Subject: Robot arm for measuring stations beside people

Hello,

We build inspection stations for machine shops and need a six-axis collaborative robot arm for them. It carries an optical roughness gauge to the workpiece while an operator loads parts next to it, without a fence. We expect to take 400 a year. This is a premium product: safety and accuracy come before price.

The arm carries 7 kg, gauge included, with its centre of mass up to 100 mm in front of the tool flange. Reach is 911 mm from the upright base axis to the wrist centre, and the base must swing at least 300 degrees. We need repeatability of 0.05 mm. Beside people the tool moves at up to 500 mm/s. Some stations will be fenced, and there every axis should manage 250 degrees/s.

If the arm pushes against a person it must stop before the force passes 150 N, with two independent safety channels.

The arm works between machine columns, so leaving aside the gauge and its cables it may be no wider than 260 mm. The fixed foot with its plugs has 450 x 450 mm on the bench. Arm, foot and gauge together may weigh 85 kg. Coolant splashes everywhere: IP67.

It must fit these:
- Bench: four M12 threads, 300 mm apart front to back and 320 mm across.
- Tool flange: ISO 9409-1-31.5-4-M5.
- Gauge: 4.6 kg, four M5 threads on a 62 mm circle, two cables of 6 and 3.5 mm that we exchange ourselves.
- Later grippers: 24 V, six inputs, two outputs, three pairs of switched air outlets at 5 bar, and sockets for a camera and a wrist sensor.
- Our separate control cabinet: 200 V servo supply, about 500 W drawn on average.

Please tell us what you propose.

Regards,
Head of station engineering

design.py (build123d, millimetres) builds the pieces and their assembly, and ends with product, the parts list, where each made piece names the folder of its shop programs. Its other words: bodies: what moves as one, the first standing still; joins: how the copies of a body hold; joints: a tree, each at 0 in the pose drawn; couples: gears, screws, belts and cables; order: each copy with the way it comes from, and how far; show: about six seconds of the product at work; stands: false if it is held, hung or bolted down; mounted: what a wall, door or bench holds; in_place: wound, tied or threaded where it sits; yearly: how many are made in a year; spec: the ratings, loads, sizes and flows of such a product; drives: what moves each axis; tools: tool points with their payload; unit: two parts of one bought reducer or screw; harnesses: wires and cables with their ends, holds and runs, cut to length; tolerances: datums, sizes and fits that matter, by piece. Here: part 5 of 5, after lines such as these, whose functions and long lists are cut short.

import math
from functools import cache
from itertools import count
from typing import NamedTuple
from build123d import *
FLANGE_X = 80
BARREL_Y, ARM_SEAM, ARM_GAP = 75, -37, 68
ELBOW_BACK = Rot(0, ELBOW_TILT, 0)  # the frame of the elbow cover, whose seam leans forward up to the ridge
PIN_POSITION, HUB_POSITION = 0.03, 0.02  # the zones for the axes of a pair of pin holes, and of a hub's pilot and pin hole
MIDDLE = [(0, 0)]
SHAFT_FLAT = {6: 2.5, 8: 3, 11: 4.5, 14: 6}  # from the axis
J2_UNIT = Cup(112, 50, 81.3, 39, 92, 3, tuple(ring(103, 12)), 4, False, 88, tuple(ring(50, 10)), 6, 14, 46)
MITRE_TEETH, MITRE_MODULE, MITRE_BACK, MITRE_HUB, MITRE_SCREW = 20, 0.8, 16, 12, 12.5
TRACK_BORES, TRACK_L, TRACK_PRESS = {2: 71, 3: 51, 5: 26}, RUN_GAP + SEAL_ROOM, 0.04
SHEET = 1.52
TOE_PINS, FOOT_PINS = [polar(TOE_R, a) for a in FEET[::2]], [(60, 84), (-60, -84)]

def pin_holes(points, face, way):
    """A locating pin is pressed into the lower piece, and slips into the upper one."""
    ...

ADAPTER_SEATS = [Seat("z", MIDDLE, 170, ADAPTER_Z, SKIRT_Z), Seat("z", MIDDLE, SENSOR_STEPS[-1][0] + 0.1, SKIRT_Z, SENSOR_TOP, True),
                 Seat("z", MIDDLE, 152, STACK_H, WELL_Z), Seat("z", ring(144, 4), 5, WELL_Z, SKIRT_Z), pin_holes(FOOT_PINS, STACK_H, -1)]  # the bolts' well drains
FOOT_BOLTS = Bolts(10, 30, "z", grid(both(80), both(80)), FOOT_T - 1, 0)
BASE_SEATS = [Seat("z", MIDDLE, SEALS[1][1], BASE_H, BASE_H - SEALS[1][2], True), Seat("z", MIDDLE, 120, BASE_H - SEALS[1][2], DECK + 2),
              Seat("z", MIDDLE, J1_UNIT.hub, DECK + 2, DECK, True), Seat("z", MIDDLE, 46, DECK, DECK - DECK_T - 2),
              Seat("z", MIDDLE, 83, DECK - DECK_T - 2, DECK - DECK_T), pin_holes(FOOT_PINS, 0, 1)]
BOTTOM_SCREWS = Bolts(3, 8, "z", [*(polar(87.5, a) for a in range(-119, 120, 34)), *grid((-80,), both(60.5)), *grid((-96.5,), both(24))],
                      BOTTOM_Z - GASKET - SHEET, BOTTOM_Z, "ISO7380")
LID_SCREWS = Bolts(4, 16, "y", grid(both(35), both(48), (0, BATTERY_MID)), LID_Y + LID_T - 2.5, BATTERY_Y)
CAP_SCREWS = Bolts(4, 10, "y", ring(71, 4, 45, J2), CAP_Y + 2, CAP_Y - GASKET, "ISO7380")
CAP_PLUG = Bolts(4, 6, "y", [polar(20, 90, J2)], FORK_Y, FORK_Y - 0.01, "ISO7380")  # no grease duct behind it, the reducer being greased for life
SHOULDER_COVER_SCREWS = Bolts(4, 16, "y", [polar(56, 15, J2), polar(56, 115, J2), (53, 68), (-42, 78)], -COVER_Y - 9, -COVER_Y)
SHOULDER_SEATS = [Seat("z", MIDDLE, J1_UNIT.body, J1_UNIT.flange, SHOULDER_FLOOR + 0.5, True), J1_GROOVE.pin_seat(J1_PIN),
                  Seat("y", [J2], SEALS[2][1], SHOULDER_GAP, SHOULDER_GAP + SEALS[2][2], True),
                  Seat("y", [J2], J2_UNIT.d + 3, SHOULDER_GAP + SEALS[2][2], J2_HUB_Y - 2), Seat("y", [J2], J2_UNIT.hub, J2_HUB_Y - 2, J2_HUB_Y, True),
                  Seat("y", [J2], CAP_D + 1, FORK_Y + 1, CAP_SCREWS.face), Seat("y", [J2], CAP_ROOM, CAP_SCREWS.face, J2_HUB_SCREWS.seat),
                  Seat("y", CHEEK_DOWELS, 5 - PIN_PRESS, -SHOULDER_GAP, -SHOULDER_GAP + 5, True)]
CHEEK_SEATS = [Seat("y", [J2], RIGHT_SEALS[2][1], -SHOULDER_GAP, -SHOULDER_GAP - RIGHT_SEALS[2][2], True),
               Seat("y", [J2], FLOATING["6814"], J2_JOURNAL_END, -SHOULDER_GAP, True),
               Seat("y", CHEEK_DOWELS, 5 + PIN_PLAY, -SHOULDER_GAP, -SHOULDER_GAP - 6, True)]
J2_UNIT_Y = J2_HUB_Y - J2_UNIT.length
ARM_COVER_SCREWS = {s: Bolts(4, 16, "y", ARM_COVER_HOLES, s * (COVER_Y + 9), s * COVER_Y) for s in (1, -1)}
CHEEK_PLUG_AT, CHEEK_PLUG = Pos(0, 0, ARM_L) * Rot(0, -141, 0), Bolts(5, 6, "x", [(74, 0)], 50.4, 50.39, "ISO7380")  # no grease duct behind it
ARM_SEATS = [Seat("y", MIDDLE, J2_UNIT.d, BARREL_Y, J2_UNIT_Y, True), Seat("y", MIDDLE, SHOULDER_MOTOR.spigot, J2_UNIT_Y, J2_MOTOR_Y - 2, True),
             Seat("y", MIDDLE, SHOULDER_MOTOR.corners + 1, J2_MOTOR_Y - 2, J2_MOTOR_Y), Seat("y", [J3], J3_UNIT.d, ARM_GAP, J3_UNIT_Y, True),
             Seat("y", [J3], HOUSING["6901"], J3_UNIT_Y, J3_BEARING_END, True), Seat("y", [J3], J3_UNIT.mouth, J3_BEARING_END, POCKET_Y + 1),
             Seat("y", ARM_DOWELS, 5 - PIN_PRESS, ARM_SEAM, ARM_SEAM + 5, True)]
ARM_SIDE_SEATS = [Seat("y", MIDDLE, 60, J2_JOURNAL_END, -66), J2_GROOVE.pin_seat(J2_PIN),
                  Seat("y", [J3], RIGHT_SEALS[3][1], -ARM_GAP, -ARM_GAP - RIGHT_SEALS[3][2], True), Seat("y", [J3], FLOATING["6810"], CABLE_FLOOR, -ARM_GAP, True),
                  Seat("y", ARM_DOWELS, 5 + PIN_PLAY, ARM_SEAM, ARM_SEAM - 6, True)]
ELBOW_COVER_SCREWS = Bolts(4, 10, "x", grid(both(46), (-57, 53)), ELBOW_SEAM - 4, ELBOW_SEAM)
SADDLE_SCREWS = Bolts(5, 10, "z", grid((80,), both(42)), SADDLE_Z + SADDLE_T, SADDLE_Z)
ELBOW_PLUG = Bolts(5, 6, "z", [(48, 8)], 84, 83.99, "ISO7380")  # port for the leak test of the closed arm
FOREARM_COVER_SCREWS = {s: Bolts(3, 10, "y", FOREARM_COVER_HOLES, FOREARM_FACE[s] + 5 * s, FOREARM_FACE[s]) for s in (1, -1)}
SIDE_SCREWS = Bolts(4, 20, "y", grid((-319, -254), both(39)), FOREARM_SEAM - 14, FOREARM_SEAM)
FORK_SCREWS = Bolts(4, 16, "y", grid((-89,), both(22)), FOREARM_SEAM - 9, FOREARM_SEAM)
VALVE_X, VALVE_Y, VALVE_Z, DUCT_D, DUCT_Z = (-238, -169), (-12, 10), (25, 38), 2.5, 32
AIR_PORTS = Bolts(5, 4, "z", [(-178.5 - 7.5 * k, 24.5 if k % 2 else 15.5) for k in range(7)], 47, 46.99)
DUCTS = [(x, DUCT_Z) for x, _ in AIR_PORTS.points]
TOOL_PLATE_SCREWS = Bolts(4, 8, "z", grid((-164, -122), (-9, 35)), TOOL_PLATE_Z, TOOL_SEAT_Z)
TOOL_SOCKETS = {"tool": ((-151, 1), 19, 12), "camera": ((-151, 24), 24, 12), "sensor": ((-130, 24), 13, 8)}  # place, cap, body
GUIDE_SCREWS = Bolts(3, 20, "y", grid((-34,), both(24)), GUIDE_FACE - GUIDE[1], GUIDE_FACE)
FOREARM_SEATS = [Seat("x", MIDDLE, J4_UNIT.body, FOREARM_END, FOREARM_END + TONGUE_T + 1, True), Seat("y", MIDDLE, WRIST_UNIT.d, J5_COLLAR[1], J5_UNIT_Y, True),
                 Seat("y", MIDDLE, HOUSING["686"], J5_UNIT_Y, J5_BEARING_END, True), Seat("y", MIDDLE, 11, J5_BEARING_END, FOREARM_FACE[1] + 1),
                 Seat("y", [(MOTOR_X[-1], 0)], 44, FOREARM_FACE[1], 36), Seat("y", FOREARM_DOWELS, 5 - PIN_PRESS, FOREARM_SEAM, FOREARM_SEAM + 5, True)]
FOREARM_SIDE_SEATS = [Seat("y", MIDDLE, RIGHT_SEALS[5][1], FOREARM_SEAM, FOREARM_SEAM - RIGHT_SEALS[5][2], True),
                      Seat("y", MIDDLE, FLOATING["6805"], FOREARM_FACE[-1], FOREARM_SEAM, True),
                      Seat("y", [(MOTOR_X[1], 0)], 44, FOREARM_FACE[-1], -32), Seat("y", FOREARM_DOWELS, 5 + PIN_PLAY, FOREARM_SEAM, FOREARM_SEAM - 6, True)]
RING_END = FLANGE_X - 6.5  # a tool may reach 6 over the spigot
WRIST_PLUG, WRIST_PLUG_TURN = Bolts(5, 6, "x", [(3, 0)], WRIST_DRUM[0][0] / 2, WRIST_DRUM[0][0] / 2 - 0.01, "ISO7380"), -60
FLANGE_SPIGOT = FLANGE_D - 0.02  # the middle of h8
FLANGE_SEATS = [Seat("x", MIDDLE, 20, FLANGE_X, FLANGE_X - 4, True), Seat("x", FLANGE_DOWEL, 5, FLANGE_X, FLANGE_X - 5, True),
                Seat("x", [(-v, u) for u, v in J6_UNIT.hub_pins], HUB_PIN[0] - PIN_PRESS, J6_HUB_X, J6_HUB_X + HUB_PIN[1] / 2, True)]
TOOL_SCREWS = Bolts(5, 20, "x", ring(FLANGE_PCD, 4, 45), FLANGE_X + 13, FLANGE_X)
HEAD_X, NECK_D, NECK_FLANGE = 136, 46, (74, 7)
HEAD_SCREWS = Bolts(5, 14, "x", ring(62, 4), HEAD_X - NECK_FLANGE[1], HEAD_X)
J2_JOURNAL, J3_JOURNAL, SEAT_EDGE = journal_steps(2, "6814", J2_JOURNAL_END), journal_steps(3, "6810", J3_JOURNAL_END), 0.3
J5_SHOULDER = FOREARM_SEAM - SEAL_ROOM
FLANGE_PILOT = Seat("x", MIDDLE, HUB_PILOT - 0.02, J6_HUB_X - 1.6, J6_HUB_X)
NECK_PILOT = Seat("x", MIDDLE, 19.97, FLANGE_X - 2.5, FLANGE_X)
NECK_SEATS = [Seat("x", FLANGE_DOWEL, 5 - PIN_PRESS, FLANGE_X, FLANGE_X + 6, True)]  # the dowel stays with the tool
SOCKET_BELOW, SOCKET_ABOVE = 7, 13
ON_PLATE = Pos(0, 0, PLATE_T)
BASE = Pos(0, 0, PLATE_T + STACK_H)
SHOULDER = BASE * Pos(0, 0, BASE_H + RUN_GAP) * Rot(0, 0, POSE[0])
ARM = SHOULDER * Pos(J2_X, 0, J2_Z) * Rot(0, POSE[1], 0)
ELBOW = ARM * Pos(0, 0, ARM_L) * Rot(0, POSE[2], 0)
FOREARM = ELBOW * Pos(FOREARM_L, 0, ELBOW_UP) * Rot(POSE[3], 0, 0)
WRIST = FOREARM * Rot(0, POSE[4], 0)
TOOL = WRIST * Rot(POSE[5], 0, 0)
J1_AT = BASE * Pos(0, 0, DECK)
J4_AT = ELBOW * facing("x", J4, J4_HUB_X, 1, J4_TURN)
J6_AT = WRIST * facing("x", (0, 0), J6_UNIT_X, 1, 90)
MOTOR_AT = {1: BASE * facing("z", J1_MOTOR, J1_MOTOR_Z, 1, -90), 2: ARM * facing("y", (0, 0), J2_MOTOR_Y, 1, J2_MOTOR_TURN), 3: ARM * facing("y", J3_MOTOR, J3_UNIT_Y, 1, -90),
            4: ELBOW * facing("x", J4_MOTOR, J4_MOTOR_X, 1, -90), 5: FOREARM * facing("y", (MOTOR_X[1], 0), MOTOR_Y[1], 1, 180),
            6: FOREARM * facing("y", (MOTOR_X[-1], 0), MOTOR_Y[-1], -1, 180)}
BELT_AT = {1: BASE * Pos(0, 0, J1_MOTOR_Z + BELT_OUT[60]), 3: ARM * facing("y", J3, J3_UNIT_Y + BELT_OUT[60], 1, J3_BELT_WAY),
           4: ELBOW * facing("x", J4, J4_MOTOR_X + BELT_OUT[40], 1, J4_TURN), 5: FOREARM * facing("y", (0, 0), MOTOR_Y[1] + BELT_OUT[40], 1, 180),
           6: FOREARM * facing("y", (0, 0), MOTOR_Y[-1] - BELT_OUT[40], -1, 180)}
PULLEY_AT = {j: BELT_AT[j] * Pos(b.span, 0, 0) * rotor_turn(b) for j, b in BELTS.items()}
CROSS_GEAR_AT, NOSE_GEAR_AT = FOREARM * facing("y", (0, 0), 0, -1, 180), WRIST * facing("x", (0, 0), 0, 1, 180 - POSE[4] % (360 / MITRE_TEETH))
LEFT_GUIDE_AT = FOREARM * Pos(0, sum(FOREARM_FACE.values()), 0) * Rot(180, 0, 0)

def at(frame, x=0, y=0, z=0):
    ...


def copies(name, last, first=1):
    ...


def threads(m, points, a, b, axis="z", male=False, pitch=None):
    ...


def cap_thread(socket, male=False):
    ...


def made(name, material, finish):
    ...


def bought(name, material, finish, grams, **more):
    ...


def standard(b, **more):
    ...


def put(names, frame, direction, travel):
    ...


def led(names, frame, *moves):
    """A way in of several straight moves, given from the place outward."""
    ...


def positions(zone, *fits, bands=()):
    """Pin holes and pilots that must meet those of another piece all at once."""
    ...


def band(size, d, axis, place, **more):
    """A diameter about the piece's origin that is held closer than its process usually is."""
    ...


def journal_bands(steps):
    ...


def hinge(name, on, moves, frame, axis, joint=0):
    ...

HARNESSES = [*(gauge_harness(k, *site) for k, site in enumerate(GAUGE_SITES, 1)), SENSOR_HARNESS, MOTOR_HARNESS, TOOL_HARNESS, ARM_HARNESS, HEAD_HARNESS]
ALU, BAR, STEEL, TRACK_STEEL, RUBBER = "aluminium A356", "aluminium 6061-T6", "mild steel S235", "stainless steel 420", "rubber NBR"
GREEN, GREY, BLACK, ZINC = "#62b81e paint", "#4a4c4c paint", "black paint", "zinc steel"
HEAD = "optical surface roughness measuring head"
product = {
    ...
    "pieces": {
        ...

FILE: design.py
        "Tool gasket": made("Tool gasket", RUBBER, "black rubber"),
        "Tool plate": made("Tool plate", "steel DC01", GREEN),
        "Tool socket": bought("round panel socket with sealing face, M12 shank, 12 pins", "brass C360", "nickel", 14, threads=threads(TOOL_SOCKETS["tool"][2], MIDDLE, 0, -SOCKET_BELOW, male=True, pitch=1) + cap_thread("tool", True)),
        "Tool socket nut": bought("panel nut M12 x 1", "brass C360", "nickel", 1.3, threads=threads(TOOL_SOCKETS["tool"][2], MIDDLE, -SHEET, -SHEET - 3, pitch=1)),
        "Tool socket cap": bought("screw-on sealing cap M15 x 1", "PA6", "white plastic", 1, threads=cap_thread("tool")),
        "Camera socket": bought("round panel socket with sealing face, M12 shank, 8 pins", "brass C360", "nickel", 18, threads=threads(TOOL_SOCKETS["camera"][2], MIDDLE, 0, -SOCKET_BELOW, male=True, pitch=1) + cap_thread("camera", True)),
        "Camera socket nut": bought("panel nut M12 x 1", "brass C360", "nickel", 1.3, threads=threads(TOOL_SOCKETS["camera"][2], MIDDLE, -SHEET, -SHEET - 3, pitch=1)),
        "Camera socket cap": bought("screw-on sealing cap M20 x 1", "PA6", "white plastic", 1, threads=cap_thread("camera")),
        "Wrist sensor socket": bought("round panel socket with sealing face, M8 shank, 5 pins", "brass C360", "nickel", 7, threads=threads(TOOL_SOCKETS["sensor"][2], MIDDLE, 0, -SOCKET_BELOW, male=True, pitch=1) + cap_thread("sensor", True)),
        "Wrist sensor socket nut": bought("panel nut M8 x 1", "brass C360", "nickel", 0.8, threads=threads(TOOL_SOCKETS["sensor"][2], MIDDLE, -SHEET, -SHEET - 3, pitch=1)),
        "Wrist sensor socket cap": bought("screw-on sealing cap M9 x 1", "PA6", "white plastic", 1, threads=cap_thread("sensor")),
        "Tool plate screw": standard(TOOL_PLATE_SCREWS, finish=ZINC),
        "Forearm side": made("Forearm side", ALU, GREEN),
        "Bearing 6805 outer ring": bought("ball bearing 6805-2RS, 25 x 37 x 7", "bearing steel", "ground steel", 14),
        "Bearing 6805 inner ring": bought("ball bearing 6805-2RS, 25 x 37 x 7", "bearing steel", "ground steel", 8),
        "Side screw": standard(SIDE_SCREWS),
        "Fork screw": standard(FORK_SCREWS),
        "Pulley 40T": bought("timing pulley GT2, 40 teeth, 6 mm belt, bore 6 with flat", "aluminium 6061", "aluminium", 8, threads=threads(3, MIDDLE, SHAFT_FLAT[6], 11.5, "x")),
        "J6 belt": bought("timing belt round-tooth 2 mm, 6 wide, endless, 328 long, 164 teeth", "rubber", "black rubber", 3.9, flexible=True),
        "Port plug": bought("slotted blanking plug M5 with sealing face", "brass C360", "nickel", 1.8, threads=threads(5, MIDDLE, 0, -AIR_PORTS.length, male=True)),
        "Exhaust silencer": bought("flat exhaust silencer M5 with non-return disc", "brass C360", "nickel", 1.6, threads=threads(5, MIDDLE, 0, -AIR_PORTS.length, male=True)),
        "Cell": {"bought": "CELL AA"},
        "Battery lid": made("Battery lid", BAR, GREY),
        "Lid screw": standard(LID_SCREWS),
        "Bottom gasket": made("Bottom gasket", RUBBER, "black rubber"),
        "Bottom cover": made("Bottom cover", "steel DC01", ZINC),
        "Bottom screw": standard(BOTTOM_SCREWS),
        "Shoulder gasket": made("Shoulder gasket", RUBBER, "black rubber"),
        "Shoulder cover": made("Shoulder cover", ALU, GREEN),
        "Shoulder cover screw": standard(SHOULDER_COVER_SCREWS, finish=GREEN),
        "Cap gasket": made("Cap gasket", RUBBER, "black rubber"),
        "J2 cap": made("J2 cap", BAR, GREEN),
        "Cap screw": standard(CAP_SCREWS, finish=GREEN),
        "Cap plug": standard(CAP_PLUG, finish=ZINC),
        "Cheek plug": standard(CHEEK_PLUG, finish=ZINC),
        "Arm gasket": made("Arm gasket", RUBBER, "black rubber"),
        "Left arm cover": made("Left arm cover", ALU, GREEN),
        "Arm cover screw": standard(ARM_COVER_SCREWS[1], finish=GREEN),
        "Right arm cover": made("Right arm cover", ALU, GREEN),
        "Elbow gasket": made("Elbow gasket", RUBBER, "black rubber"),
        "Elbow cover": made("Elbow cover", ALU, GREEN),
        "Elbow cover screw": standard(ELBOW_COVER_SCREWS, finish=GREEN),
        "Elbow plug": standard(ELBOW_PLUG, finish=ZINC),
        "Forearm gasket": made("Forearm gasket", RUBBER, "black rubber"),
        "Forearm cover": made("Forearm cover", ALU, GREEN),
        "Forearm cover screw": standard(FOREARM_COVER_SCREWS[1], finish=GREEN),
        "Foot bolt": standard(FOOT_BOLTS),
        "Head adapter": made("Head adapter", BAR, BLACK),
        "Tool screw": standard(TOOL_SCREWS),
        "Measuring head top": bought(HEAD, "aluminium 6061", "white paint", 1600, threads=threads(5, HEAD_SCREWS.points, HEAD_X, HEAD_X + 10, "x")),
        "Measuring head band": bought(HEAD, "aluminium 6061", "black paint", 1000),
        "Measuring head bottom": bought(HEAD, "aluminium 6061", "white paint", 1400),
        "Measuring head optics": bought(HEAD, "aluminium 6061", "black paint", 600),
        "Head screw": standard(HEAD_SCREWS),
        "Cable saddle": made("Cable saddle", STEEL, BLACK),
        "Saddle screw": standard(SADDLE_SCREWS),
        "Cable guide": made("Cable guide", BAR, BLACK),
        "Guide screw": standard(GUIDE_SCREWS),
    },
    "bodies": {
        "base": ["Mounting plate-1", "Lower guard ring-1", "Mouth ring-1", "Air coupling nut-1",
            "Sensor body-1", *copies("Sensor bolt", 6), *copies("Gauge set", 8), *copies("Standoff", 4), "Sensor board-1", *copies("Board screw", 4),
            *copies("Sensor washer", 6), *copies("Locating pin", 4), "Guard ring-1", "Stop pin-2", "J1 buffer-1", "Earth bar-1", *copies("Case screw", 2),
            "Sensor guard-1", *copies("Guard screw", 11), "Socket block-1", *copies("Block screw", 2), "Sensor socket-1", "Sensor plug-1", *copies("Socket screw", 2), "Adapter-1",
            *copies("Adapter bolt", 12), "Base-1", "J1 seal-1", "J1 reducer circular spline-1", *copies("J1 hub screw", 12), "Axis motor stator-1", "Axis motor brake-1",
            "Axis motor encoder-1", "J1 motor plate-1", *copies("J1 motor screw", 4), *copies("J1 plate screw", 4), "J1 belt-1", "Cable bracket-1", *copies("Bracket screw", 2),
            "Panel gasket-1", "Connector panel-1", "Inlet socket-1", "Inlet hood-1", *copies("Inlet screw", 4), "Earth washer-1", "Earth screw-1", *copies("Earth washer", 4, 3),
            *copies("Bond screw", 2), "Air coupling-1", *copies("Panel screw", 6), "Battery gasket-1", "Battery case-1", *copies("Cell", 4), "Battery gasket-2", "Battery lid-1",
            *copies("Lid screw", 4), "Bottom gasket-1", "Bottom cover-1", *copies("Bottom screw", 12), *copies("Foot bolt", 4)],
        "shoulder": ["Shoulder-1", "Stop pin-1", "J1 reducer case-1", "J1 cable tube-1", *copies("Tube screw", 3), *copies("J1 case screw", 12), "J2 seal-1", "J2 reducer flexspline-1",
            *copies("J2 hub screw", 10), *copies("Dowel", 6, 5), "Shoulder cheek-1", "Bearing 6814 outer ring-1", *copies("Cheek screw", 4), "Cable bracket-4",
            *copies("Bracket screw", 8, 7), "Trunk clip-2", "Clip screw-2", "Earth washer-2", "Earth screw-2", "Shoulder gasket-1", "Shoulder cover-1",
            *copies("Shoulder cover screw", 4), "Cap gasket-1", "J2 cap-1", *copies("Cap screw", 4), "Cap plug-1", "J2 right seal-1", *copies("J2 buffer", 2)],
        "upper arm": ["Upper arm-1", *copies("Dowel", 2), "J2 reducer case-1", *copies("J2 case screw", 12), "Shoulder motor stator-1", "Shoulder motor brake-1", "Shoulder motor encoder-1",
            *copies("J2 motor screw", 4), "Elbow motor stator-1", "Elbow motor brake-1", "Elbow motor encoder-1", "J3 clamp plate-1", *copies("J3 motor screw", 4),
            "Bearing 6901 outer ring-1", "J3 reducer case-1", *copies("J3 case screw", 8), "J3 belt-1", "Arm side-1", "J2 stop pin-1", "Bearing 6810 outer ring-1",
            "Trunk clip-1", "Clip screw-1", *copies("Waist screw", 4), *copies("Barrel screw", 2), "Crotch screw-1", "Bearing 6814 inner ring-1",
            "J2 wear sleeve-1", "Cheek plug-1", "J3 right seal-1", *copies("J3 buffer", 2), "Cable bracket-5", *copies("Bracket screw", 10, 9),
            "Arm gasket-1", "Left arm cover-1", *copies("Arm cover screw", 6), "Arm gasket-2", "Right arm cover-1", *copies("Arm cover screw", 12, 7)],
        "elbow": ["Elbow housing-1", "J3 stop pin-1", "J3 seal-1", "J4 seal-1", "J4 reducer circular spline-1", *copies("J4 hub screw", 12), "Wrist motor stator-2", "Wrist motor brake-2",
            "Wrist motor encoder-2", "Wrist motor plate-2", *copies("Wrist motor screw", 4, 3), *copies("Motor plate screw", 8, 5), "J4 belt-1", "J3 reducer flexspline-1",
            *copies("J3 hub screw", 8), "Cable bracket-3", *copies("Bracket screw", 6, 5), "Bearing 6810 inner ring-1", "Elbow gasket-1", "Elbow cover-1",
            *copies("Elbow cover screw", 4), "Elbow plug-1", "J3 wear sleeve-1", "Cable saddle-1", *copies("Saddle screw", 2)],
        "forearm": ["Forearm-1", *copies("Dowel", 4, 3), "J4 reducer case-1", "J4 cable tube-1", *copies("Tube screw", 6, 4), *copies("J4 case screw", 12), "Valve block-1",
            *copies("Port ring", 7), *copies("Valve screw", 2), "Cable bracket-2", *copies("Bracket screw", 4, 3), "Wrist reducer case-1", *copies("J5 case screw", 6),
            "Bearing 686 outer ring-5", "Wrist motor stator-1", "Wrist motor brake-1", "Wrist motor encoder-1", "Wrist motor plate-1", *copies("Wrist motor screw", 2),
            *copies("Motor plate screw", 4), "J5 belt-1", "Tool gasket-1", "Tool plate-1", "Tool socket-1", "Tool socket nut-1", "Tool socket cap-1", "Camera socket-1",
            "Camera socket nut-1", "Camera socket cap-1", "Wrist sensor socket-1", "Wrist sensor socket nut-1", "Wrist sensor socket cap-1", *copies("Tool plate screw", 4),
            "Forearm side-1", "J5 right seal-1", "Bearing 6805 outer ring-1", "Wrist motor stator-3", "Wrist motor brake-3", "Wrist motor encoder-3", "Wrist motor plate-3",
            *copies("Wrist motor screw", 6, 5), *copies("Motor plate screw", 12, 9), *copies("Side screw", 4), *copies("Fork screw", 2), "J6 belt-1", *copies("Port plug", 6),
            "Exhaust silencer-1", "Forearm gasket-1", "Forearm cover-1", *copies("Forearm cover screw", 7), "Forearm gasket-2", "Forearm cover-2",
            *copies("Forearm cover screw", 14, 8), "Air elbow-1", "Cable guide-1", *copies("Guide screw", 2), "Cable guide-2", *copies("Guide screw", 4, 3)],
        "wrist": ["Wrist housing-1", "Bearing 686 outer ring-1", "Bearing 686 outer ring-2", "J5 seal-1", "Wrist reducer flexspline-1", *copies("J5 hub screw", 6), "Wrist journal-1",
            "Bearing 686 outer ring-3", "Bearing 686 outer ring-4", *copies("Journal screw", 4), "J6 reducer case-1", "End ring-1", *copies("Ring screw", 8), "J6 seal-1",
            "Wrist grease plug-1", "Nose grease plug-1", "Nose ring-1", "Bearing 6805 inner ring-1", "Hub dowel-1", "J5 wear sleeve-1", "Cross shaft seal-1"],
        "tool": ["J6 reducer flexspline-1", "Tool flange-1", *copies("Flange screw", 8), "Hub dowel-2", "Dowel-7", "Head adapter-1", *copies("Tool screw", 4), "Measuring head top-1",
            "Measuring head band-1", "Measuring head bottom-1", "Measuring head optics-1", *copies("Head screw", 4)],
        "J1 input": ["J1 wave generator-1", "J1 pulley-1", *copies("J1 pulley screw", 6)],
        "J1 rotor": ["Axis motor rotor-1", "Plain pulley 30T-1", "Set screw M4x6-1"],
        "J2 rotor": ["J2 wave generator-1", "Shoulder motor rotor-1", "J2 end screw-1"],
        "J3 input": ["Bearing 6901 inner ring-1", "J3 input shaft-1", "J3 wave generator-1", "Plain pulley 30T-2", "Set screw M4x6-3"],
        "J3 rotor": ["Elbow motor rotor-1", "Pulley 30T-1", "Set screw M4x6-2"],
        "J4 input": ["J4 wave generator-1", "J4 pulley-1", *copies("J4 pulley screw", 6)],
        "J4 rotor": ["Wrist motor rotor-2", "Plain pulley 45T-1", "Set screw M3x6-3"],
        "J5 input": ["Wrist wave generator-1", "Bearing 686 inner ring-5", "J5 input shaft-1", "Pulley 54T-1", "Set screw M3x6-1"],
        "J5 rotor": ["Wrist motor rotor-1", "Pulley 45T-1", "Set screw M3x6-2"],
        "J6 cross shaft": ["Bearing 686 inner ring-3", "J6 cross shaft-1", "Bearing 686 inner ring-4", "Mitre gear-2", "Set screw M3x3-2", "Pulley 40T-1", "Set screw M3x6-5"],
        "J6 input": ["Bearing 686 inner ring-1", "Mitre gear-1", "J6 input shaft-1", "Set screw M3x3-1", "Bearing 686 inner ring-2", "J6 wave generator-1"],
        "J6 rotor": ["Wrist motor rotor-3", "Pulley 45T-2", "Set screw M3x6-4"],
    },
    # Screws go in with thread locker, which also seals those that pass through a wall; it is not listed
    # The reducers, the J2 motor, the socket block, the cheek, the arm side, the forearm side and the wrist journal lie on liquid gasket, which also fills the gap round the tongue; it is not drawn
    "joins": [
        *[[gauge, "Sensor body-1", "glue"] for gauge in copies("Gauge set", 8)], ["J1 seal-1", "Base-1", "press"], ["Stop pin-1", "Shoulder-1", "press"],
        ["J2 seal-1", "Shoulder-1", "press"], ["Dowel-1", "Upper arm-1", "press"], ["Dowel-2", "Upper arm-1", "press"], ["Bearing 6901 outer ring-1", "Upper arm-1", "press"],
        ["Bearing 6901 inner ring-1", "J3 input shaft-1", "press"], ["J3 stop pin-1", "Elbow housing-1", "press"], ["J3 seal-1", "Elbow housing-1", "press"],
        ["J4 seal-1", "Elbow housing-1", "press"], ["Dowel-3", "Forearm-1", "press"], ["Dowel-4", "Forearm-1", "press"],
        ["Bearing 686 outer ring-1", "Wrist housing-1", "press"], ["Bearing 686 inner ring-1", "J6 input shaft-1", "press"],
        ["Bearing 686 outer ring-2", "Wrist housing-1", "press"], ["Bearing 686 inner ring-2", "J6 input shaft-1", "press"], ["J5 seal-1", "Wrist housing-1", "press"],
        ["Bearing 686 outer ring-3", "Wrist journal-1", "press"], ["Bearing 686 inner ring-3", "J6 cross shaft-1", "press"],
        ["Bearing 686 outer ring-4", "Wrist journal-1", "press"], ["Bearing 686 inner ring-4", "J6 cross shaft-1", "press"], ["J6 seal-1", "End ring-1", "press"],
        ["Bearing 686 outer ring-5", "Forearm-1", "press"], ["Bearing 686 inner ring-5", "J5 input shaft-1", "press"], ["J2 stop pin-1", "Arm side-1", "press"],
        ["Bearing 6810 outer ring-1", "Arm side-1", "glue"], ["Bearing 6810 inner ring-1", "Elbow housing-1", "press"], ["Dowel-5", "Shoulder-1", "press"],
        ["Dowel-6", "Shoulder-1", "press"], ["Bearing 6814 outer ring-1", "Shoulder cheek-1", "glue"], ["Bearing 6814 inner ring-1", "Arm side-1", "press"],
        ["Bearing 6805 outer ring-1", "Forearm side-1", "glue"], ["Bearing 6805 inner ring-1", "Wrist journal-1", "press"], ["Dowel-7", "Head adapter-1", "press"],
        ["J2 right seal-1", "Shoulder cheek-1", "press"], ["J3 right seal-1", "Arm side-1", "press"], ["J5 right seal-1", "Forearm side-1", "press"],
        *[[pin, "Mounting plate-1", "press"] for pin in copies("Locating pin", 2)], *[[pin, "Adapter-1", "press"] for pin in copies("Locating pin", 4, 3)],
        ["Stop pin-2", "Base-1", "press"], ["J1 buffer-1", "Stop pin-2", "press"], *[[name, "Shoulder cheek-1", "glue"] for name in copies("J2 buffer", 2)],
        *[[name, "Arm side-1", "glue"] for name in copies("J3 buffer", 2)],
        ["J2 wear sleeve-1", "Arm side-1", "press"], ["J3 wear sleeve-1", "Elbow housing-1", "press"], ["J5 wear sleeve-1", "Wrist journal-1", "press"],
        ["Cross shaft seal-1", "Wrist journal-1", "press"], ["Hub dowel-1", "Wrist housing-1", "press"], ["Hub dowel-2", "Tool flange-1", "press"]],

    "joints": [
        hinge("J1", "base", "shoulder", J1_AT, "z", 1), hinge("J2", "shoulder", "upper arm", ARM, "y", 2), hinge("J3", "upper arm", "elbow", ELBOW, "y", 3),
        hinge("J4", "elbow", "forearm", J4_AT, "z", 4), hinge("J5", "forearm", "wrist", WRIST, "y", 5), hinge("J6", "wrist", "tool", J6_AT, "z", 6),
        hinge("J1 input", "base", "J1 input", J1_AT, "z"), hinge("J3 input", "upper arm", "J3 input", BELT_AT[3], "z"),
        hinge("J4 input", "elbow", "J4 input", J4_AT, "z"), hinge("J5 input", "forearm", "J5 input", BELT_AT[5], "z"),
        hinge("J6 input", "wrist", "J6 input", NOSE_GEAR_AT, "z"), hinge("J6 cross shaft", "wrist", "J6 cross shaft", CROSS_GEAR_AT, "z"),
        *[hinge(f"J{j} rotor", link, f"J{j} rotor", MOTOR_AT[j], "z") for j, link in enumerate(("base", "upper arm", "upper arm", "elbow", "forearm", "forearm"), 1)]],
    "couples": [
        {"follows": "J1 input", "drive": "J1", "ratio": -50, "between": ["J1 wave generator-1", "J1 reducer case-1"], "unit": True},
        {"follows": "J1 rotor", "drive": "J1 input", "between": ["Plain pulley 30T-1", "J1 pulley-1"], "belt": "J1 belt-1"},
        {"follows": "J2 rotor", "drive": "J2", "ratio": 90, "between": ["J2 wave generator-1", "J2 reducer flexspline-1"], "unit": True},
        {"follows": "J3 input", "drive": "J3", "ratio": -80, "between": ["J3 wave generator-1", "J3 reducer flexspline-1"], "unit": True},
        {"follows": "J3 rotor", "drive": "J3 input", "between": ["Pulley 30T-1", "Plain pulley 30T-2"], "belt": "J3 belt-1"},
        {"follows": "J4 input", "drive": "J4", "ratio": -50, "between": ["J4 wave generator-1", "J4 reducer case-1"], "unit": True},
        {"follows": "J4 rotor", "drive": "J4 input", "between": ["Plain pulley 45T-1", "J4 pulley-1"], "belt": "J4 belt-1"},
        {"follows": "J5 input", "drive": "J5", "ratio": -50, "between": ["Wrist wave generator-1", "Wrist reducer flexspline-1"], "unit": True},
        {"follows": "J5 rotor", "drive": "J5 input", "between": ["Pulley 45T-1", "Pulley 54T-1"], "belt": "J5 belt-1"},
        {"follows": "J6 input", "drive": "J6", "ratio": -40, "between": ["J6 wave generator-1", "J6 reducer flexspline-1"], "unit": True},
        # J5 also rolls the mitre gears on each other, which the J6 motor makes up for; this ratio holds for J5 at rest
        {"follows": "J6 cross shaft", "drive": "J6 input", "ratio": -1, "between": ["Mitre gear-2", "Mitre gear-1"]},
        {"follows": "J6 rotor", "drive": "J6 cross shaft", "between": ["Pulley 45T-2", "Pulley 40T-1"], "belt": "J6 belt-1"}],
    # peak: what the amplifier's current limit gives, which is within each reducer's peak; at J1 it keeps the belt's pull to 160 N
    "drives": [
        {"joint": "J1", "by": ["Axis motor stator-1", "Axis motor rotor-1"], "rated": 89, "peak": 127, "speed": 370, "brake": True},
        {"joint": "J2", "by": ["Shoulder motor stator-1", "Shoulder motor rotor-1"], "rated": 165, "peak": 300, "speed": 310, "brake": True},
        {"joint": "J3", "by": ["Elbow motor stator-1", "Elbow motor rotor-1"], "rated": 72, "peak": 125, "speed": 410, "brake": True},
        {"joint": "J4", "by": ["Wrist motor stator-2", "Wrist motor rotor-2"], "rated": 16.6, "peak": 44, "speed": 550, "brake": True},
        {"joint": "J5", "by": ["Wrist motor stator-1", "Wrist motor rotor-1"], "rated": 16.6, "peak": 44, "speed": 545, "brake": True},
        {"joint": "J6", "by": ["Wrist motor stator-3", "Wrist motor rotor-3"], "rated": 9.4, "peak": 27, "speed": 1000, "brake": True, "with": "J5"}],
    # the payload is all that the flange may carry, the measuring head included
    "tools": [{"on": "Tool flange-1", "at": at(TOOL, FLANGE_X), "payload_kg": 7}],
    "tolerances": {
        "Mounting plate": positions(PIN_POSITION, pin_holes(TOE_PINS, 0, -1)), "Sensor body": positions(PIN_POSITION, pin_holes(TOE_PINS, 0, 1)),
        "Adapter": positions(PIN_POSITION, ADAPTER_SEATS[-1]), "Base": positions(PIN_POSITION, BASE_SEATS[-1]),
        "Shoulder": positions(PIN_POSITION, SHOULDER_SEATS[-1]), "Shoulder cheek": positions(PIN_POSITION, CHEEK_SEATS[-1]),
        "Upper arm": positions(PIN_POSITION, ARM_SEATS[-1], bands=[band("H7", J2_UNIT.d, "y", (J2_UNIT_Y + BARREL_Y) / 2)]),
        "Arm side": positions(PIN_POSITION, ARM_SIDE_SEATS[-1], bands=journal_bands(J2_JOURNAL)), "Elbow housing": {"features": journal_bands(J3_JOURNAL)},
        "Wrist journal": {"features": [band("js7", TRACK_BORES[5] + TRACK_PRESS, "y", J5_SHOULDER + TRACK_L / 2)]},
        "Forearm": positions(PIN_POSITION, FOREARM_SEATS[-1]), "Forearm side": positions(PIN_POSITION, FOREARM_SIDE_SEATS[-1]),
        "Tool flange": positions(HUB_POSITION, FLANGE_PILOT, *FLANGE_SEATS[1:],
                                 bands=[band("js8", FLANGE_SPIGOT, "x", RING_END), band("H7", FLANGE_SEATS[0].d, "x", FLANGE_X - 2, position=HUB_POSITION)]),
        "Head adapter": positions(HUB_POSITION, NECK_PILOT, *NECK_SEATS)},
    "harnesses": HARNESSES,
    "order": [
        {"group": "J1 reducer", "steps": [
            {"put": ["J1 reducer case-1", "J1 reducer circular spline-1", "J1 wave generator-1"]},
            put(["J1 cable tube-1"], J1_AT, "+z", 110),
            put(copies("Tube screw", 3), SHOULDER, "+z", 20),
        ]},
        {"group": "shoulder", "steps": [
            {"put": ["Shoulder-1"]},
            put(["Stop pin-1"], SHOULDER, "-z", 30),
            put(["@J1 reducer"], SHOULDER, "-z", 80),
            put(copies("J1 case screw", 12), SHOULDER, "-z", 60),
            put(["J2 seal-1"], SHOULDER, "-y", 30),
        ]},
        {"group": "J1 motor", "steps": [
            {"put": ["Axis motor stator-1", "Axis motor brake-1", "Axis motor encoder-1", "Axis motor rotor-1"]},
            put(["J1 motor plate-1"], BASE, "+z", 40),
            put(copies("J1 motor screw", 4), MOTOR_AT[1], "-z", 120),
            put(["Plain pulley 30T-1"], PULLEY_AT[1], "+z", 25),
            put(["Set screw M4x6-1"], PULLEY_AT[1], "+x", 25),
        ]},
        {"group": "J3 motor", "steps": [
            {"put": ["Elbow motor stator-1", "Elbow motor brake-1", "Elbow motor encoder-1", "Elbow motor rotor-1"]},
            put(["Pulley 30T-1"], PULLEY_AT[3], "+z", 25),
            put(["Set screw M4x6-2"], PULLEY_AT[3], "+x", 25),
        ]},
        {"group": "upper arm", "steps": [
            {"put": ["Upper arm-1"]},
            put(copies("Dowel", 2), ARM, "-y", 20),
            put(["J2 reducer case-1", "J2 reducer flexspline-1", "J2 wave generator-1"], ARM, "+y", 60),
            put(copies("J2 case screw", 12), ARM, "+y", 60),
            put(["Shoulder motor stator-1", "Shoulder motor brake-1", "Shoulder motor encoder-1", "Shoulder motor rotor-1"], ARM, "-y", 120),
            put(copies("J2 motor screw", 4), ARM, "-y", 120),
            put(["J2 end screw-1"], ARM, "+y", 60),
            put(["@J3 motor"], MOTOR_AT[3], "-z", 150),
            put(["J3 clamp plate-1"], ARM, "+y", 30),
            put(copies("J3 motor screw", 4), ARM, "+y", 40),
            put(["Cable bracket-5"], ARM, "-y", 120),
            put(copies("Bracket screw", 10, 9), ARM, "-y", 120),
            put(["Bearing 6901 outer ring-1", "Bearing 6901 inner ring-1"], ARM, "-y", 40),
            put(["J3 input shaft-1"], ARM, "-y", 70),
        ]},
        {"group": "J4 reducer", "steps": [
            {"put": ["J4 reducer case-1", "J4 reducer circular spline-1", "J4 wave generator-1"]},
            put(["J4 cable tube-1"], J4_AT, "+z", 110),
            put(copies("Tube screw", 6, 4), FOREARM, "+x", 20),
        ]},
        {"group": "valves", "steps": [
            {"put": ["Valve block-1"]},
            put(["Air elbow-1"], FOREARM, "-z", 10),
            put(copies("Port ring", 7), FOREARM, "+y", 10),
        ]},
        {"group": "wrist journal", "steps": [
            {"put": ["Wrist journal-1"]},
            put(["J5 wear sleeve-1"], WRIST, "-y", 20),
            put(["Bearing 686 outer ring-3", "Bearing 686 inner ring-3"], WRIST, "+y", 20),
            put(["Cross shaft seal-1"], WRIST, "+y", 20),
            put(["J6 cross shaft-1"], WRIST, "+y", 70),
            put(["Bearing 686 outer ring-4", "Bearing 686 inner ring-4"], WRIST, "-y", 25),
            put(["Mitre gear-2"], WRIST, "+y", 20),
            put(["Set screw M3x3-2"], CROSS_GEAR_AT * Pos(0, 0, MITRE_SCREW), "+x", 25),
        ]},
        {"group": "tool flange", "steps": [
            {"put": ["Tool flange-1"]},
            put(["Hub dowel-2"], TOOL, "-x", 15),
        ]},
        {"group": "J6 input shaft", "steps": [
            {"put": ["J6 input shaft-1"]},
            put(["Bearing 686 outer ring-1", "Bearing 686 inner ring-1"], WRIST, "-x", 30),
            put(["Bearing 686 outer ring-2", "Bearing 686 inner ring-2"], WRIST, "+x", 30),
        ]},
        {"group": "wrist", "steps": [
            {"put": ["Wrist housing-1"]},
            put(["Hub dowel-1"], WRIST, "+y", 40),
            put(["Mitre gear-1"], WRIST, "-y", 50),
            put(["@J6 input shaft"], WRIST, "+x", 70),
            put(["Set screw M3x3-1"], NOSE_GEAR_AT * Pos(0, 0, MITRE_SCREW), "+x", 40),
            put(["J5 seal-1"], WRIST, "+y", 30),
            put(["Wrist reducer case-1", "Wrist reducer flexspline-1", "Wrist wave generator-1"], WRIST, "+y", 40),
            put(copies("J5 hub screw", 6), WRIST, "-y", 60),
            put(["@wrist journal"], WRIST, "-y", 40),
            put(copies("Journal screw", 4), WRIST, "-y", 60),
            put(["J6 reducer case-1", "J6 reducer flexspline-1", "J6 wave generator-1"], WRIST, "+x", 40),
            put(["@tool flange"], WRIST, "+x", 20),
            put(copies("Flange screw", 8), TOOL, "+x", 60),
            put(["Nose ring-1"], WRIST, "+x", 50),
            put(["End ring-1"], WRIST, "+x", 50),
            put(copies("Ring screw", 8), WRIST, "+x", 60),
            put(["J6 seal-1"], WRIST, "+x", 30),
            put(["Wrist grease plug-1"], WRIST * Rot(0, WRIST_PLUG_TURN, 0), "+x", 15),
            put(["Nose grease plug-1"], WRIST, "+z", 15),
        ]},
        {"group": "J5 motor", "steps": [
            {"put": ["Wrist motor stator-1", "Wrist motor brake-1", "Wrist motor encoder-1", "Wrist motor rotor-1"]},
            put(["Wrist motor plate-1"], MOTOR_AT[5], "+z", 30),
            put(copies("Wrist motor screw", 2), MOTOR_AT[5], "-z", 90),
            put(["Pulley 45T-1"], PULLEY_AT[5], "+z", 25),
            put(["Set screw M3x6-2"], PULLEY_AT[5], "+x", 25),
        ]},
        {"group": "forearm", "steps": [
            {"put": ["Forearm-1"]},
            put(copies("Dowel", 4, 3), FOREARM, "-y", 20),
            put(["@J4 reducer"], FOREARM, "-x", 80),
            put(copies("J4 case screw", 12), FOREARM, "-x", 60),
            put(["@valves"], FOREARM, "-y", 80),
            put(copies("Valve screw", 2), FOREARM, "-y", 80),
            put(["Cable bracket-2"], FOREARM, "-y", 80),
            put(copies("Bracket screw", 4, 3), FOREARM, "-y", 80),
            put(["Bearing 686 outer ring-5", "Bearing 686 inner ring-5"], FOREARM, "-y", 90),
            put(["J5 input shaft-1"], FOREARM, "-y", 90),
            put(["@wrist"], WRIST, "-y", 90),
            put(copies("J5 case screw", 6), FOREARM, "+y", 60),
            put(["Pulley 54T-1"], BELT_AT[5], "+z", 25),
            put(["Set screw M3x6-1"], BELT_AT[5], "+x", 25),
            put(["@J5 motor"], MOTOR_AT[5], "+z", 100),
            put(copies("Motor plate screw", 4), FOREARM, "+y", 30),
            {"put": ["J5 belt-1"], "in_place": "threaded"},
        ]},
        {"group": "J4 motor", "steps": [
            {"put": ["Wrist motor stator-2", "Wrist motor brake-2", "Wrist motor encoder-2", "Wrist motor rotor-2"]},
            put(["Wrist motor plate-2"], MOTOR_AT[4], "+z", 30),
            put(copies("Wrist motor screw", 4, 3), MOTOR_AT[4], "-z", 90),
            put(["Plain pulley 45T-1"], PULLEY_AT[4], "+z", 25),
            put(["Set screw M3x6-3"], PULLEY_AT[4], "+x", 25),
        ]},
        {"group": "elbow", "steps": [
            {"put": ["Elbow housing-1"]},
            put(["J3 wear sleeve-1"], ELBOW, "-y", 20),
            put(["J3 stop pin-1"], ELBOW, "-y", 40),
            put(["J3 seal-1"], ELBOW, "+y", 30),
            put(["J4 seal-1"], ELBOW, "+x", 30),
            put(["@forearm"], ELBOW, "+x", 90),
            put(copies("J4 hub screw", 12), ELBOW, "-x", 150),
            put(["J4 pulley-1"], ELBOW, "-x", 130),
            put(copies("J4 pulley screw", 6), ELBOW, "-x", 130),
            put(["J3 reducer case-1", "J3 reducer flexspline-1", "J3 wave generator-1"], ELBOW, "+y", 60),
            put(copies("J3 hub screw", 8), ELBOW, "-y", 130),
            {"put": ["J4 belt-1"], "in_place": "threaded"},
            put(["@J4 motor"], MOTOR_AT[4], "-z", 130),
            put(copies("Motor plate screw", 8, 5), ELBOW, "-x", 110),
            put(["Cable bracket-3"], ELBOW, "-x", 110),
            put(copies("Bracket screw", 6, 5), ELBOW, "-x", 110),
        ]},
        {"group": "arm side", "steps": [
            {"put": ["Arm side-1"]},
            put(["J2 wear sleeve-1"], ARM, "-y", 25),
            put(["J2 stop pin-1"], ARM, "-y", 50),
            put(["J3 right seal-1"], ARM, "+y", 50),
            put(copies("J3 buffer", 2), ARM, "+y", 50),
        ]},
        {"group": "shoulder cheek", "steps": [
            {"put": ["Shoulder cheek-1"]},
            put(["J2 right seal-1"], ARM, "+y", 20),
            put(copies("J2 buffer", 2), ARM, "+y", 20),
        ]},
        {"group": "head adapter", "steps": [
            {"put": ["Head adapter-1"]},
            put(["Dowel-7"], TOOL, "-x", 20),
        ]},
        {"group": "connector panel", "steps": [
            {"put": ["Connector panel-1"]},
            put(["Air coupling-1"], BASE, "-x", 20),
            put(["Air coupling nut-1"], BASE, "+x", 15),
            put(["Inlet socket-1", "Inlet hood-1"], BASE, "-x", 20),
            put(copies("Inlet screw", 4), BASE, "-x", 20),
            put(["Earth washer-1"], BASE, "-x", 15),
            put(["Earth screw-1"], BASE, "-x", 15),
            put(["Earth bar-1"], BASE, "+x", 15),
            put(copies("Earth washer", 4, 3), BASE, "+x", 15),
            put(copies("Bond screw", 2), BASE, "+x", 20),
        ]},
        {"group": "tool plate", "steps": [
            {"put": ["Tool plate-1"]},
            put(["Tool socket-1"], FOREARM, "+z", 15),
            put(["Tool socket nut-1"], FOREARM, "-z", 15),
            put(["Tool socket cap-1"], FOREARM, "+z", 20),
            put(["Camera socket-1"], FOREARM, "+z", 15),
            put(["Camera socket nut-1"], FOREARM, "-z", 15),
            put(["Camera socket cap-1"], FOREARM, "+z", 20),
            put(["Wrist sensor socket-1"], FOREARM, "+z", 15),
            put(["Wrist sensor socket nut-1"], FOREARM, "-z", 15),
            put(["Wrist sensor socket cap-1"], FOREARM, "+z", 20),
        ]},
        {"group": "J6 motor", "steps": [
            {"put": ["Wrist motor stator-3", "Wrist motor brake-3", "Wrist motor encoder-3", "Wrist motor rotor-3"]},
            put(["Wrist motor plate-3"], MOTOR_AT[6], "+z", 30),
            put(copies("Wrist motor screw", 6, 5), MOTOR_AT[6], "-z", 90),
            put(["Pulley 45T-2"], PULLEY_AT[6], "+z", 25),
            put(["Set screw M3x6-4"], PULLEY_AT[6], "+x", 25),
        ]},
        {"group": "forearm side", "steps": [
            {"put": ["Forearm side-1"]},
            put(["J5 right seal-1"], FOREARM, "+y", 20),
            put(["@J6 motor"], MOTOR_AT[6], "+z", 100),
            put(copies("Motor plate screw", 12, 9), FOREARM, "-y", 30),
        ]},
        {"group": "arm unit", "steps": [
            {"put": ["Base-1"]},
            put(["J1 seal-1"], BASE, "+z", 30),
            put(["Stop pin-2"], BASE, "+z", 30),
            put(["J1 buffer-1"], BASE, "+z", 20),
            put(["@shoulder"], BASE, "+z", 90),
            put(copies("J1 hub screw", 12), BASE, "-z", 170),
            put(["J1 pulley-1"], BASE, "-z", 150),
            put(copies("J1 pulley screw", 6), BASE, "-z", 150),
            {"put": ["J1 belt-1"], "in_place": "threaded"},
            put(["@J1 motor"], MOTOR_AT[1], "-z", 150),
            put(copies("J1 plate screw", 4), BASE, "-z", 140),
            put(["Cable bracket-1"], BASE, "-z", 130),
            put(copies("Bracket screw", 2), BASE, "-z", 130),
            put(["@upper arm"], ARM, "-y", 200),
            put(copies("J2 hub screw", 10), SHOULDER, "+y", 60),
            put(["@elbow"], ARM, "-y", 160),
            put(copies("J3 case screw", 8), ARM, "+y", 60),
            put(["Plain pulley 30T-2"], BELT_AT[3], "+z", 25),
            put(["Set screw M4x6-3"], BELT_AT[3], "+x", 25),
            {"put": ["J3 belt-1"], "in_place": "threaded"},
            put(["@arm side"], ARM, "-y", 80),
            put(copies("Waist screw", 4), ARM, "-y", 60),
            put(copies("Barrel screw", 2), ARM, "-y", 60),
            put(["Crotch screw-1"], ARM, "-y", 80),
            put(["Bearing 6810 outer ring-1", "Bearing 6810 inner ring-1"], ARM, "-y", 30),
            put(copies("Dowel", 6, 5), SHOULDER, "-y", 20),
            put(["@shoulder cheek"], ARM, "-y", 30),
            put(copies("Cheek screw", 4), SHOULDER, "-y", 60),
            put(["Bearing 6814 outer ring-1", "Bearing 6814 inner ring-1"], ARM, "-y", 30),
            put(["Cable bracket-4"], SHOULDER, "-y", 60),
            put(copies("Bracket screw", 8, 7), SHOULDER, "-y", 60),
            put(["Panel gasket-1"], BASE, "-x", 40),
            put(["Earth washer-2"], SHOULDER, "-y", 15),
            put(["Earth screw-2"], SHOULDER, "-y", 15),
            put(["Battery gasket-1"], BASE, "+y", 40),
            put(["Battery case-1"], BASE, "+y", 30),
            put(copies("Case screw", 2), BASE, "+y", 20),
            put(["Tool gasket-1"], FOREARM, "+z", 40),
            put(["@tool plate"], FOREARM, "+z", 30),
            put(copies("Tool plate screw", 4), FOREARM, "+z", 30),
            put(["Trunk clip-1"], ARM, "-y", 40),
            put(["Clip screw-1"], ARM, "-y", 40),
            put(["Trunk clip-2"], SHOULDER, "-y", 40),
            put(["Clip screw-2"], SHOULDER, "-y", 40),
            put(["@connector panel"], BASE, "-x", 40),
            put(copies("Panel screw", 6), BASE, "-x", 20),
            put(["@forearm side"], FOREARM, "-y", 110),
            put(copies("Side screw", 4), FOREARM, "-y", 60),
            put(copies("Fork screw", 2), FOREARM, "-y", 60),
            put(["Bearing 6805 outer ring-1", "Bearing 6805 inner ring-1"], FOREARM, "-y", 30),
            put(["Pulley 40T-1"], BELT_AT[6], "+z", 25),
            put(["Set screw M3x6-5"], BELT_AT[6], "+x", 25),
            {"put": ["J6 belt-1"], "in_place": "threaded"},
            put(copies("Port plug", 6), FOREARM, "+z", 20),
            put(["Exhaust silencer-1"], FOREARM, "+z", 20),
            put(copies("Cell", 4), BASE, "+y", 30),
            put(["Battery gasket-2"], BASE, "+y", 40),
            put(["Battery lid-1"], BASE, "+y", 20),
            put(copies("Lid screw", 4), BASE, "+y", 20),
            put(["Bottom gasket-1"], BASE, "-z", 40),
            put(["Bottom cover-1"], BASE, "-z", 20),
            put(copies("Bottom screw", 12), BASE, "-z", 20),
            put(["Shoulder gasket-1"], ARM, "-y", 40),
            put(["Shoulder cover-1"], ARM, "-y", 60),
            put(copies("Shoulder cover screw", 4), SHOULDER, "-y", 60),
            put(["Cap gasket-1"], ARM, "+y", 40),
            put(["J2 cap-1"], ARM, "+y", 20),
            put(copies("Cap screw", 4), SHOULDER, "+y", 20),
            put(["Cap plug-1"], SHOULDER, "+y", 20),
            put(["Cheek plug-1"], ARM * CHEEK_PLUG_AT, "+x", 15),
            put(["Arm gasket-1"], ARM, "+y", 40),
            put(["Left arm cover-1"], ARM, "+y", 60),
            put(copies("Arm cover screw", 6), ARM, "+y", 60),
            put(["Arm gasket-2"], ARM, "-y", 40),
            put(["Right arm cover-1"], ARM, "-y", 60),
            put(copies("Arm cover screw", 12, 7), ARM, "-y", 60),
            put(["Elbow gasket-1"], ELBOW * ELBOW_BACK, "-x", 40),
            put(["Elbow cover-1"], ELBOW * ELBOW_BACK, "-x", 30),
            put(copies("Elbow cover screw", 4), ELBOW * ELBOW_BACK, "-x", 25),
            put(["Elbow plug-1"], ELBOW, "+z", 20),
            put(["Forearm gasket-1"], FOREARM, "+y", 40),
            put(["Forearm cover-1"], FOREARM, "+y", 30),
            put(copies("Forearm cover screw", 7), FOREARM, "+y", 25),
            put(["Forearm gasket-2"], FOREARM, "-y", 40),
            put(["Forearm cover-2"], FOREARM, "-y", 30),
            put(copies("Forearm cover screw", 14, 8), FOREARM, "-y", 25),
        ]},
        {"put": ["Mounting plate-1"]},
        put(copies("Locating pin", 2), BASE, "+z", 20),
        put(["Sensor body-1"], BASE, "+z", 60),
        put(copies("Sensor washer", 6), BASE, "+z", 30),
        put(copies("Sensor bolt", 6), ON_PLATE, "+z", 60),
        put(copies("Gauge set", 2, 1), BASE, "+x", 40),
        put(copies("Gauge set", 4, 3), BASE, "+y", 40),
        put(copies("Gauge set", 6, 5), BASE, "-x", 40),
        put(copies("Gauge set", 8, 7), BASE, "-y", 40),
        put(copies("Standoff", 4), BASE, "+z", 80),
        put(["Sensor board-1"], BASE, "+z", 80),
        put(copies("Board screw", 4), ON_PLATE, "+z", 80),
        put(["Lower guard ring-1"], BASE, "+z", 70),
        put(["Guard ring-1"], BASE, "+z", 30),
        put(["Sensor guard-1"], BASE, "+z", 80),
        put(copies("Guard screw", 11), BASE, "+z", 70),
        put(["Socket block-1"], BASE, "+z", 60),
        put(copies("Block screw", 2), ON_PLATE, "+z", 60),
        put(["Sensor socket-1", "Sensor plug-1"], BASE, "-x", 30),
        put(copies("Socket screw", 2), ON_PLATE, "-x", 90),
        put(["Mouth ring-1"], BASE, "+z", 10),
        put(["Adapter-1"], BASE, "+z", 60),
        put(copies("Adapter bolt", 12), ON_PLATE, "+z", 60),
        put(copies("Locating pin", 4, 3), BASE, "+z", 20),
        put(["@arm unit"], BASE, "+z", 60),
        *[led([name], BASE, (0, 0, 40), (0, 3 * y, 0)) for name, (_, y) in zip(copies("Foot bolt", 4), FOOT_BOLTS.points)],
        put(["@head adapter"], TOOL, "+x", 20),
        put(copies("Tool screw", 4), TOOL, "+x", 70),
        put(["Measuring head top-1", "Measuring head band-1", "Measuring head bottom-1", "Measuring head optics-1"], TOOL, "+x", 30),
        *[led([name], TOOL, (-20, 0, 0), (0, math.copysign(250, y), 0)) for name, (y, _) in zip(copies("Head screw", 4), HEAD_SCREWS.points)],
        put(["Cable saddle-1"], ELBOW, "+z", 20),
        put(copies("Saddle screw", 2), ELBOW, "+z", 40),
        put(["Cable guide-1"], FOREARM, "-y", 20),
        put(copies("Guide screw", 2), FOREARM, "-y", 25),
        put(["Cable guide-2"], LEFT_GUIDE_AT, "-y", 20),
        put(copies("Guide screw", 4, 3), LEFT_GUIDE_AT, "-y", 25),
    ],
    "show": [
        {"move": {"J2": -22, "J3": 2, "J5": 20}, "seconds": 1},
        {"move": {"J1": 88, "J2": -6, "J3": -14, "J4": 35, "J5": 35, "J6": 90}, "seconds": 1.5},
        {"move": {"J1": -85, "J2": -32, "J3": -30, "J4": -40, "J5": -30, "J6": -85}, "seconds": 2},
        {"move": {"J1": 0, "J2": 0, "J3": 0, "J4": 0, "J5": 0, "J6": 0}, "seconds": 1.5}],
    "stands": False,
    "mounted": ["Mounting plate-1"],
    "spec": {"grams": 69300, "volts": 200, "watts": 500, "ip": 67, "mates": [["Tool flange-1", "PCD 31.5"]],
             # one of the six like ducts from the valves to the gripper's outlets
             "flows": [{"of": "air", "bar": 5, "in": at(FOREARM, DUCTS[0][0], VALVE_Y[1] + 1, DUCT_Z),
                        "out": at(FOREARM, *AIR_PORTS.points[0], AIR_PORTS.thread_end), "bore": 2}]},
}
